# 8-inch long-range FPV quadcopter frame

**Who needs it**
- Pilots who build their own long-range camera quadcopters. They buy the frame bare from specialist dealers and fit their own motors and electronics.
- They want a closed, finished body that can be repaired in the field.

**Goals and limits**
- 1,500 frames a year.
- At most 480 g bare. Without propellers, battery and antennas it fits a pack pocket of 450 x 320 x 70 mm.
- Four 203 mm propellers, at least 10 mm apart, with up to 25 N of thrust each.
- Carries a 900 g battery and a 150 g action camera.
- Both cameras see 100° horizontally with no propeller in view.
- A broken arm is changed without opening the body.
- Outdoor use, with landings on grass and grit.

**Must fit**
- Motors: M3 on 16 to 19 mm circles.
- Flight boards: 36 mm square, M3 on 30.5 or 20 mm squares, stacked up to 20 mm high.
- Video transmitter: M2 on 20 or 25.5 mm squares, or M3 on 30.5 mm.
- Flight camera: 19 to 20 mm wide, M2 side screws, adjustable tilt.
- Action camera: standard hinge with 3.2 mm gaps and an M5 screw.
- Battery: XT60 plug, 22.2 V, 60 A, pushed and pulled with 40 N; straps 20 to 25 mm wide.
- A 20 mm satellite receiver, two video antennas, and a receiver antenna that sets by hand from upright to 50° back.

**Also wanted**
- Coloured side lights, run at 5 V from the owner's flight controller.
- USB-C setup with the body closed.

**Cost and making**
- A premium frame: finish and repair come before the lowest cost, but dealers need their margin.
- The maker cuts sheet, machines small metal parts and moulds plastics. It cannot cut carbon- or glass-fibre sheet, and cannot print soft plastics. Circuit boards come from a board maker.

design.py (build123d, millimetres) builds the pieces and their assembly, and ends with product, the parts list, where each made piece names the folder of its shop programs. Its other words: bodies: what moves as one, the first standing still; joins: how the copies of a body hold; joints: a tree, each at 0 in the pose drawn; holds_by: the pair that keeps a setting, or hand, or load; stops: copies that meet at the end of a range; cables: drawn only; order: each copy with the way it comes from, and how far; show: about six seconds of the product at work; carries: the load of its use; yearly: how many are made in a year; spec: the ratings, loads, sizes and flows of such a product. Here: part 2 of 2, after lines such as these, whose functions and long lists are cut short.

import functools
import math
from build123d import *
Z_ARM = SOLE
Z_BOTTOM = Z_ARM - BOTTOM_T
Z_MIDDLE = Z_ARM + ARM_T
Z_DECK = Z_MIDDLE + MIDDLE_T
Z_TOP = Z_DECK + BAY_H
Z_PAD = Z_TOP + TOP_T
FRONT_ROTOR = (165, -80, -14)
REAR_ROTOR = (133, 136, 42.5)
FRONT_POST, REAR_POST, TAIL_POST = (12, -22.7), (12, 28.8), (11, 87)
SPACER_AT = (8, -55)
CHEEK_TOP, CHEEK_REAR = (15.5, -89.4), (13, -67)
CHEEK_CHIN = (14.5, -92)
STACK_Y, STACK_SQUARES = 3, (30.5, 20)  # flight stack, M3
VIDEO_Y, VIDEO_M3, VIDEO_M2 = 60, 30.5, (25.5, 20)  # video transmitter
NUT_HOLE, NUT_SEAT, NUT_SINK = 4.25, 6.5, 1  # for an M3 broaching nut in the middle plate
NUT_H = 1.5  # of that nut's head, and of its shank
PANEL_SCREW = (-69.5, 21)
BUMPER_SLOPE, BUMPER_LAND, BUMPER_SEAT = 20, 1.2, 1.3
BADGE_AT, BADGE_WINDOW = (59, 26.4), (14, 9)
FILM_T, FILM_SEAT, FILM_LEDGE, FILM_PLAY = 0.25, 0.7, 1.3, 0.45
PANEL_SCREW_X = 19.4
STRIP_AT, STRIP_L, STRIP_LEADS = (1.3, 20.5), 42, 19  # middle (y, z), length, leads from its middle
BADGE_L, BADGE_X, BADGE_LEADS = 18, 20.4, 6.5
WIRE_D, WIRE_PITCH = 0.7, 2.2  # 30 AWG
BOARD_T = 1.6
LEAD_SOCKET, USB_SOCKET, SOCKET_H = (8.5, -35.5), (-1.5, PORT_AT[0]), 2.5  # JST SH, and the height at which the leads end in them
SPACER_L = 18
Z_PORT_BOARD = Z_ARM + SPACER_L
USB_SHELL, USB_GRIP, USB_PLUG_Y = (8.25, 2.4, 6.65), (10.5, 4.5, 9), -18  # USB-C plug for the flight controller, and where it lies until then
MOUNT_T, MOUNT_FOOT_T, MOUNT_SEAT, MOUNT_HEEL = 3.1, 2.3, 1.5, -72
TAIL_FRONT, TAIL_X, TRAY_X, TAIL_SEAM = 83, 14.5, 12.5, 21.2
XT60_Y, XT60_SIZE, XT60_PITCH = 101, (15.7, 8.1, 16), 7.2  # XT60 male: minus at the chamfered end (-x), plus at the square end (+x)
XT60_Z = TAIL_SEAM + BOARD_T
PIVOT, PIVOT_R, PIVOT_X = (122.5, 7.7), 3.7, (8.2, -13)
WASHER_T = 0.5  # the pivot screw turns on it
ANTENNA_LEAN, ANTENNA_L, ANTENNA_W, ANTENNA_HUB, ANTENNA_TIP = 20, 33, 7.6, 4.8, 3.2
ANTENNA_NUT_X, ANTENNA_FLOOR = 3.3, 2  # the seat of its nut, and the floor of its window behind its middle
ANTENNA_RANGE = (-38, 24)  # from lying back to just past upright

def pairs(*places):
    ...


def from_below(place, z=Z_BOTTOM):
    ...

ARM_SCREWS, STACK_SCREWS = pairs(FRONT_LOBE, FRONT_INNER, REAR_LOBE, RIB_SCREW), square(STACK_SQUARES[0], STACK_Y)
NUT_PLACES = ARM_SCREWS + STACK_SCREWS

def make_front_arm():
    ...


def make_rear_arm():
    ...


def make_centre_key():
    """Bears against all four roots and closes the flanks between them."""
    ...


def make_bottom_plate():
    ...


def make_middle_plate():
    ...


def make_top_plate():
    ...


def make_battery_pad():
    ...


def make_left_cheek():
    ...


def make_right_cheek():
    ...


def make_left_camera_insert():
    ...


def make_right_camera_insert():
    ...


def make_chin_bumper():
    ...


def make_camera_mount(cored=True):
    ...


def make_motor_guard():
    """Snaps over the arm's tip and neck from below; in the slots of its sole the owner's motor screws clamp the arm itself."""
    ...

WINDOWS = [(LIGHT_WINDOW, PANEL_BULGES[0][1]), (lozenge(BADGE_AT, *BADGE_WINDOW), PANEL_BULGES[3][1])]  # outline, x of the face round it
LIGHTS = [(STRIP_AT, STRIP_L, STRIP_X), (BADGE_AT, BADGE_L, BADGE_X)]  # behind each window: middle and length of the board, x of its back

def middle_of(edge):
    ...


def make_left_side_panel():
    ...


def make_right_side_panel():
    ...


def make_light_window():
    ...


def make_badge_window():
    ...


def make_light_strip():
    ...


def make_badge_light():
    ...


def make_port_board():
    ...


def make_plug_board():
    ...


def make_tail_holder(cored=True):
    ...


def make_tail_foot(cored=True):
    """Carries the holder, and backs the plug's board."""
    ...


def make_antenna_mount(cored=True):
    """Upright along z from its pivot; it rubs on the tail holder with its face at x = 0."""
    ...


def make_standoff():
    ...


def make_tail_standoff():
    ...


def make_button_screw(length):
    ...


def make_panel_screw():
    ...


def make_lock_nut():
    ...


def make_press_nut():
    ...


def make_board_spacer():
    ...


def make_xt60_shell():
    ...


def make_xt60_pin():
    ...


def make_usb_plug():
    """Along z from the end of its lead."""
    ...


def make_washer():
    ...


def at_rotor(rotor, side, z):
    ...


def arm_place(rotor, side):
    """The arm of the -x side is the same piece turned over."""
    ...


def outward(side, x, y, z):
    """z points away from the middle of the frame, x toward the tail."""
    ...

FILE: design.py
def film_place(window, side):
    edge, x = window
    return outward(side, x - FILM_SEAT, *middle_of(edge))


def light_place(k, side):
    at, _, back = LIGHTS[k]
    return outward(side, back, *at)


def lead_pad(k, side, along, row):
    """Where a wire lies on one of three pads on the back of a light board: row is 1, 0 or -1."""
    (y, z), _, back = LIGHTS[k]
    return [side * (back - WIRE_D / 2), y + along, z + row * WIRE_PITCH]


if __name__ == "__main__":
    SIDES = (1, -1)
    front_arm, rear_arm, guard, strip = make_front_arm(), make_rear_arm(), make_motor_guard(), make_light_strip()
    post, tail_post, spacer, press_nut = make_standoff(), make_tail_standoff(), make_board_spacer(), make_press_nut()
    m3x8, m3x12, m3x16, m3x30, m3x35 = (make_button_screw(length) for length in (8, 12, 16, 30, 35))
    m2x8, pin = make_panel_screw(), make_xt60_pin()
    light_window, badge_window, badge_light = make_light_window(), make_badge_window(), make_badge_light()
    antenna = Location((PIVOT_X[1], *PIVOT), (-ANTENNA_LEAN, 0, 0))
    assembly = Compound(children=[
        Pos(0, 0, Z_BOTTOM) * make_bottom_plate(),  # Bottom plate-1
        Pos(0, 0, Z_ARM) * make_centre_key(),  # Centre key-1
        *[arm_place(FRONT_ROTOR, side) * front_arm for side in SIDES],  # Front arm
        *[arm_place(REAR_ROTOR, side) * rear_arm for side in SIDES],  # Rear arm
        Pos(0, 0, Z_MIDDLE) * make_middle_plate(),  # Middle plate-1
        Pos(0, 0, Z_TOP) * make_top_plate(),  # Top plate-1
        Pos(0, 0, Z_PAD) * make_battery_pad(),  # Battery pad-1
        *[at_rotor(rotor, side, 0) * guard for rotor in (FRONT_ROTOR, REAR_ROTOR) for side in SIDES],  # Motor guard
        Pos(0, 0, 0) * make_left_cheek(),  # Left cheek-1
        Pos(0, 0, 0) * make_right_cheek(),  # Right cheek-1
        Pos(0, 0, 0) * make_left_camera_insert(),  # Left camera insert-1
        Pos(0, 0, 0) * make_right_camera_insert(),  # Right camera insert-1
        Pos(0, 0, 0) * make_chin_bumper(),  # Chin bumper-1
        Pos(0, 0, Z_PAD) * make_camera_mount(),  # Action camera mount-1
        Pos(0, 0, 0) * make_left_side_panel(),  # Left side panel-1
        Pos(0, 0, 0) * make_right_side_panel(),  # Right side panel-1
        *[light_place(0, side) * strip for side in SIDES],  # Light strip
        *[light_place(1, side) * badge_light for side in SIDES],  # Badge light
        *[film_place(WINDOWS[0], side) * light_window for side in SIDES],  # Light window
        *[film_place(WINDOWS[1], side) * badge_window for side in SIDES],  # Badge window
        Pos(0, 0, Z_PORT_BOARD) * make_port_board(),  # Port board-1
        Location((0, USB_PLUG_Y, Z_DECK + USB_GRIP[1] / 2), (-90, 0, 0)) * make_usb_plug(),  # USB plug-1
        Pos(0, 0, 0) * make_tail_foot(),  # Tail foot-1
        Pos(0, 0, 0) * make_tail_holder(),  # Tail holder-1
        antenna * make_antenna_mount(),  # Antenna mount-1
        Pos(0, 0, TAIL_SEAM) * make_plug_board(),  # Plug board-1
        Pos(0, XT60_Y, XT60_Z) * make_xt60_shell(),  # Battery plug-1
        *[Pos(side * XT60_PITCH / 2, XT60_Y, XT60_Z) * pin for side in SIDES],  # Battery plug pin
        *[Pos(*p, Z_DECK) * post for p in pairs(FRONT_POST, REAR_POST)],  # Standoff
        *[Pos(*p, Z_ARM) * tail_post for p in pairs(TAIL_POST)],  # Tail standoff
        *[Pos(*p, Z_ARM) * spacer for p in pairs(SPACER_AT)],  # Board spacer
        *[Pos(*p, Z_DECK - NUT_SINK) * press_nut for p in NUT_PLACES],  # Press nut
        *[from_below(p) * m3x12 for p in ARM_SCREWS],  # Arm screw, thread lock
        *[from_below(p) * m3x16 for p in pairs(FRONT_POST, REAR_POST)],  # Root screw, thread lock
        *[from_below(p) * m3x35 for p in STACK_SCREWS],  # Stack screw, thread lock
        *[from_below(p) * m3x8 for p in pairs(CHEEK_REAR, TAIL_POST, SPACER_AT)],  # Floor screw, thread lock
        *[from_below(p, Z_BOTTOM - BUMPER_SEAT) * m3x8 for p in pairs(CHEEK_CHIN)],  # Floor screw, thread lock
        *[Pos(*p, Z_PAD) * m3x8 for p in pairs(FRONT_POST, REAR_POST, TAIL_POST)],  # Top screw, thread lock
        *[Pos(*p, Z_PAD + MOUNT_SEAT) * m3x8 for p in pairs(CHEEK_TOP, CHEEK_REAR)],  # Top screw, thread lock
        *[Pos(*p, Z_PORT_BOARD + BOARD_T) * m3x8 for p in pairs(SPACER_AT)],  # Board screw, thread lock
        *[outward(side, PANEL_SCREW_X, *PANEL_SCREW) * m2x8 for side in SIDES],  # Panel screw, nylon patch
        outward(1, PIVOT_X[0], *PIVOT) * make_washer(),  # Pivot washer-1
        outward(1, PIVOT_X[0] + WASHER_T, *PIVOT) * m3x30,  # Pivot screw-1
        antenna * outward(-1, ANTENNA_NUT_X, 0, 0) * make_lock_nut(),  # Pivot nut-1
    ])


def copies(name, count, start=1):
    return [f"{name}-{k}" for k in range(start, start + count)]


def made(name, material, finish):
    return {name: {"folder": name.lower().replace(" ", "_"), "material": material, "finish": finish}}


def screwed_on(piece, screw_):
    """A piece is set down and screwed from below at once."""
    return [{"put": [piece], "from": UP, "travel": 20}, {"put": [screw_], "from": DOWN, "travel": 20}]


def arm_steps(name, k, slide, first_screw, first_post):
    """An arm slides in between the plates and along the key; its two screws and its standoff follow."""
    side = (1, -1)[k]
    return [{"put": [f"{name} arm-{k + 1}"], "path": [[side * slide[0], slide[1], 0], [side * 45, 0, 0]]},
            {"put": [f"Arm screw, thread lock-{first_screw + k + n}" for n in (0, 2)], "from": DOWN, "travel": 16},
            *screwed_on(f"Standoff-{first_post + k}", f"Root screw, thread lock-{first_post + k}")]


CARBON_SHEET = "T700 carbon-epoxy sheet, 3K twill faces, 0/90 plies along x and y"
CARBON = "phenolic laminate"
UP, DOWN, LEFT, RIGHT, AFT = [0, 0, 1], [0, 0, -1], [1, 0, 0], [-1, 0, 0], [0, 1, 0]  # the hands are the pilot's
CORES = {1: "black rubber", 0: "white rubber", -1: "red rubber"}  # ground, data, 5 V

product = {
    "name": "8-inch FPV quadcopter frame",
    "yearly": 1500,
    "pieces": {
        **made("Front arm", CARBON, "#3a3a3e plastic"),
        **made("Rear arm", CARBON, "#3a3a3e plastic"),
        **made("Centre key", CARBON, "#3a3a3e plastic"),
        **made("Bottom plate", CARBON, "#3a3a3e plastic"),
        **made("Middle plate", CARBON, "#3a3a3e plastic"),
        **made("Top plate", CARBON, "#3a3a3e plastic"),
        **made("Battery pad", "rubber EPDM", "#404044 rubber"),
        **made("Left cheek", "aluminium 6061-T6", "black anodised"),
        **made("Right cheek", "aluminium 6061-T6", "black anodised"),
        **made("Left camera insert", "silicone", "black rubber"),
        **made("Right camera insert", "silicone", "black rubber"),
        **made("Left side panel", "PC", "#2c2c30 plastic"),
        **made("Right side panel", "PC", "#2c2c30 plastic"),
        **made("Light window", "PC", "#26262a smoked clear"),
        **made("Badge window", "PC", "#26262a smoked clear"),
        **made("Motor guard", "TPU", "#333336 plastic"),
        **made("Chin bumper", "TPU", "#333336 plastic"),
        **made("Action camera mount", "TPU", "#333336 plastic"),
        **made("Tail holder", "TPU", "#333336 plastic"),
        **made("Tail foot", "TPU", "#333336 plastic"),
        **made("Antenna mount", "TPU", "#333336 plastic"),
        **made("Standoff", "aluminium 7075-T6", "black anodised"),
        **made("Tail standoff", "aluminium 7075-T6", "black anodised"),
        **made("Light strip", "FR4", "black plastic"),
        **made("Badge light", "FR4", "black plastic"),
        **made("Port board", "FR4", "black plastic"),
        **made("Plug board", "FR4", "black plastic"),
        "Battery plug": {"bought": "XT60 male battery plug 60 A", "material": "PA6", "finish": "black plastic", "grams": 1.4},
        "Battery plug pin": {"bought": "XT60 male battery plug 60 A", "material": "brass", "finish": "gold", "grams": 1.2},
        "USB plug": {"bought": "USB-C plug, low moulded grip, on a 50 mm lead to a JST SH 4-pin plug", "material": "PA6", "finish": "black plastic", "grams": 1.2},
        "Board spacer": {"bought": "aluminium round spacer M3 x 18, threaded, outside 6", "material": "aluminium", "finish": "plain aluminium", "grams": 1.1,
                         "threads": [{"male": False, "d": 3, "pitch": 0.5, "from": [0, 0, 0], "to": [0, 0, SPACER_L]}]},
        "Press nut": {"bought": "broaching nut KF2-M3, knurled shank", "material": "mild steel S235", "finish": "blackened steel", "grams": 0.3,
                      "threads": [{"male": False, "d": 3, "pitch": 0.5, "from": [0, 0, NUT_H], "to": [0, 0, -NUT_H]}]},
        "Arm screw, thread lock": {"bought": "ISO7380 M3x12"},
        "Root screw, thread lock": {"bought": "ISO7380 M3x16"},
        "Stack screw, thread lock": {"bought": "ISO7380 M3x35"},
        "Floor screw, thread lock": {"bought": "ISO7380 M3x8", "finish": "blackened steel"},
        "Top screw, thread lock": {"bought": "ISO7380 M3x8", "finish": "stainless steel"},
        "Board screw, thread lock": {"bought": "ISO7380 M3x8", "finish": "blackened steel"},
        "Panel screw, nylon patch": {"bought": "ISO4762 M2x8", "finish": "stainless steel"},
        "Pivot screw": {"bought": "ISO7380 M3x30", "finish": "blackened steel"},
        "Pivot washer": {"bought": "small washer ISO 7092 M3", "material": "mild steel S235", "finish": "blackened steel", "grams": 0.08},
        "Pivot nut": {"bought": "ISO10511 M3"},
    },
    "bodies": {"frame": ["Bottom plate-1"], "antenna mount": ["Antenna mount-1", "Pivot screw-1", "Pivot nut-1"]},
    "joins": [
        *[[nut, "Middle plate-1", "press"] for nut in copies("Press nut", len(NUT_PLACES))],
        *[[guard, arm_, "snap"] for guard, arm_ in zip(copies("Motor guard", 4), copies("Front arm", 2) + copies("Rear arm", 2))],
        # the guards hold by their snap alone; the owner's motor screws clamp only the arms
        ["Left camera insert-1", "Left cheek-1", "press"], ["Right camera insert-1", "Right cheek-1", "press"],
        *[[f"{name}-{k}", f"{side} side panel-1", "glue"] for k, side in ((1, "Left"), (2, "Right"))
          for name in ("Light strip", "Badge light", "Light window", "Badge window")],  # neutral silicone holds the boards and covers their joints; the films are self-adhesive
        ["Battery pad-1", "Top plate-1", "glue"],  # self-adhesive
        *[[pin_, "Plug board-1", "solder"] for pin_ in copies("Battery plug pin", 2)],
    ],
    # The kit is sold without motors, so it has no drives; its one joint is set by hand.
    "joints": [{"name": "antenna tilt", "type": "hinge", "on": "frame", "moves": "antenna mount", "at": [PIVOT_X[1], *PIVOT], "axis": [1, 0, 0],
                "range": list(ANTENNA_RANGE), "holds_by": ["Antenna mount-1", "Tail holder-1"]}],
    # Pushed on against a lug with more than about 6 N, the polyurethane mount folds at its window
    "stops": [{"joint": "antenna tilt", "at": end, "between": ["Antenna mount-1", "Tail holder-1"]} for end in ANTENNA_RANGE],
    # Battery rail, 22.2 V (25.2 V full), 60 A: XT60 -> plug board -> two pads, marked + (at +x) and -, for the 12 AWG leads that come with the
    #   owner's speed controller. They are soldered with the tail holder lifted off. The rail is unfused; pulling the plug is the only stop.
    # Lights, 5 V, 0.5 A at most: the 5 V, LED and ground pads of the owner's flight controller, which sets the colours -> its own lead -> port board J3
    #   -> J4 and J5 -> three 30 AWG cores a side, 0.25 A -> light strips -> badge lights.
    # USB, 5 V, 0.5 A: the socket in the left panel -> port board J2 -> lead and plug -> the flight controller, which is fitted with its socket forward.
    # Each lead ends at the port board in a keyed JST SH plug, which isn't drawn
    "cables": [
        {"d": 1.8, "finish": "black rubber", "through": [
            ["frame", [*USB_SOCKET, Z_PORT_BOARD + BOARD_T + SOCKET_H], UP], ["frame", [-1, -37, 35.4], AFT],
            ["frame", [0, -27.5, 26], DOWN], ["frame", [0, USB_PLUG_Y, Z_DECK + USB_GRIP[1] / 2], AFT]]},
        *[{"d": WIRE_D, "finish": CORES[side * k], "through": [
            ["frame", [side * (LEAD_SOCKET[0] - k), LEAD_SOCKET[1], Z_PORT_BOARD + BOARD_T + SOCKET_H], UP],
            ["frame", [side * (12 - 0.4 * k), -32.5 + 0.4 * k, 32 + 0.7 * k], [side * 0.75, 0.65, 0]],
            ["frame", [side * 16.5, -28 + 0.8 * k, 26 + 0.8 * k], [side * 0.3, 0.3, -0.9]],
            ["frame", [side * 20.5, -22.8, STRIP_AT[1] + 1.8 * k], [side * 0.7, 0.7, 0]],
            ["frame", lead_pad(0, side, -STRIP_LEADS, k), AFT]]} for side in (1, -1) for k in CORES],
        *[{"d": WIRE_D, "finish": CORES[side * k], "through": [
            ["frame", lead_pad(0, side, STRIP_LEADS, k), AFT], ["frame", [side * 22.5, 26, STRIP_AT[1] + 1.8 * k], AFT],
            ["frame", [side * 18.2, 35, 22 + 1.2 * k], [0, 0.95, 0.3]], ["frame", [side * 18.2, 44.5, BADGE_AT[1] + 1.5 * k], AFT],
            ["frame", lead_pad(1, side, -BADGE_LEADS, k), AFT]]} for side in (1, -1) for k in CORES],
    ],
    "order": [
        {"put": ["Bottom plate-1"]},
        {"put": ["Centre key-1"], "from": UP, "travel": 10},
        {"group": "deck", "steps": [{"put": ["Middle plate-1"]}, {"put": copies("Press nut", len(NUT_PLACES)), "from": UP, "travel": 6}]},
        {"put": ["@deck"], "from": UP, "travel": 10},
        {"put": copies("Stack screw, thread lock", 4), "from": DOWN, "travel": 39},  # left half a turn loose until the arms are in
        # an arm is changed the same way with the body shut: its three screws come out below, and the others are eased
        *[step for k in (0, 1) for step in arm_steps("Front", k, (9.5, -4.3), 1, 1)],
        *[step for k in (0, 1) for step in arm_steps("Rear", k, (6.3, 5.9), 5, 3)],
        *[{"group": f"{side} nose".lower(), "steps": [{"put": [f"{side} cheek-1"]}, {"put": [f"{side} camera insert-1"], "from": way, "travel": 8}]}
          for side, way in (("Left", RIGHT), ("Right", LEFT))],
        *[step for k, piece in enumerate(["@left nose", "@right nose", *copies("Tail standoff", 2), *copies("Board spacer", 2)], 1)
          for step in screwed_on(piece, f"Floor screw, thread lock-{k}")],
        {"put": ["Chin bumper-1"], "from": DOWN, "travel": 10},
        {"put": copies("Floor screw, thread lock", 2, 7), "from": DOWN, "travel": 14},
        {"put": ["Tail foot-1"], "from": UP, "travel": 42},
        {"group": "plug", "steps": [{"put": ["Plug board-1"]}, {"put": ["Battery plug-1", *copies("Battery plug pin", 2)], "from": UP, "travel": 8}]},
        {"group": "tail", "steps": [{"put": ["Tail holder-1"]}, {"put": ["@plug"], "from": DOWN, "travel": 26}]},
        {"put": ["@tail"], "from": UP, "travel": 40},
        *[{"group": f"{side} panel".lower(), "steps": [
            {"put": [f"{side} side panel-1"]},
            {"put": [f"Light window-{k}", f"Badge window-{k}"], "from": outside, "travel": 6},
            {"put": [f"Light strip-{k}", f"Badge light-{k}"], "from": inside, "travel": 10}]} for side, k, outside, inside in (("Left", 1, LEFT, RIGHT), ("Right", 2, RIGHT, LEFT))],
        {"put": ["@left panel"], "path": [[0, 0, 2], [3, 0, 0], [0, 0, 42]]},
        {"put": ["@right panel"], "path": [[0, 0, 2], [-3, 0, 0], [0, 0, 42]]},
        {"put": ["Panel screw, nylon patch-1"], "from": LEFT, "travel": 14},
        {"put": ["Panel screw, nylon patch-2"], "from": RIGHT, "travel": 14},
        {"put": ["Port board-1"], "path": [[-2.9, 0, 0], [0, 0, 22]]},
        {"put": copies("Board screw, thread lock", 2), "from": UP, "travel": 18},
        {"put": ["USB plug-1"], "from": UP, "travel": 28},
        {"put": ["Top plate-1"], "from": UP, "travel": 10},
        {"put": ["Action camera mount-1"], "from": UP, "travel": 10},
        {"put": copies("Top screw, thread lock", 10), "from": UP, "travel": 28},
        {"put": ["Battery pad-1"], "from": UP, "travel": 10},
        {"put": ["Pivot washer-1"], "from": LEFT, "travel": 8},
        {"put": ["Pivot screw-1"], "from": LEFT, "travel": 38},
        {"put": ["Antenna mount-1"], "from": RIGHT, "travel": 14},
        {"put": ["Pivot nut-1"], "from": RIGHT, "travel": 10},
        {"put": copies("Motor guard", 4), "from": DOWN, "travel": 14},
    ],
    "show": [{"light": True, "seconds": 1}, {"move": {"antenna tilt": ANTENNA_RANGE[0]}, "seconds": 1.5},
             {"move": {"antenna tilt": ANTENNA_LEAN}, "seconds": 2}, {"move": {"antenna tilt": 0}, "seconds": 1.5}],
    "carries": [{"on": ["Battery pad-1"], "newtons": 9}, {"on": ["Action camera mount-1"], "newtons": 1.5}],  # 900 g battery, 150 g camera
    "spec": {"size": [402, 276, None], "grams": 422, "volts": 22.2, "use": "outdoor",
             "loads": [*[{"on": f"{name} arm-1", "newtons": 25, "way": UP, "at": [x, y, Z_MIDDLE]}  # one motor's full thrust, estimated
                         for name, (x, y, _) in (("Front", FRONT_ROTOR), ("Rear", REAR_ROTOR))],
                       *[{"on": "Battery plug-1", "newtons": 40, "way": way} for way in (UP, DOWN)]],  # pulling and pushing the battery's plug
             "mates": [["Middle plate-1", f"holes {STACK_SQUARES[0]}"], ["Middle plate-1", f"holes {STACK_SQUARES[1]}"], ["Middle plate-1", f"holes {VIDEO_M2[0]}"]]},
}
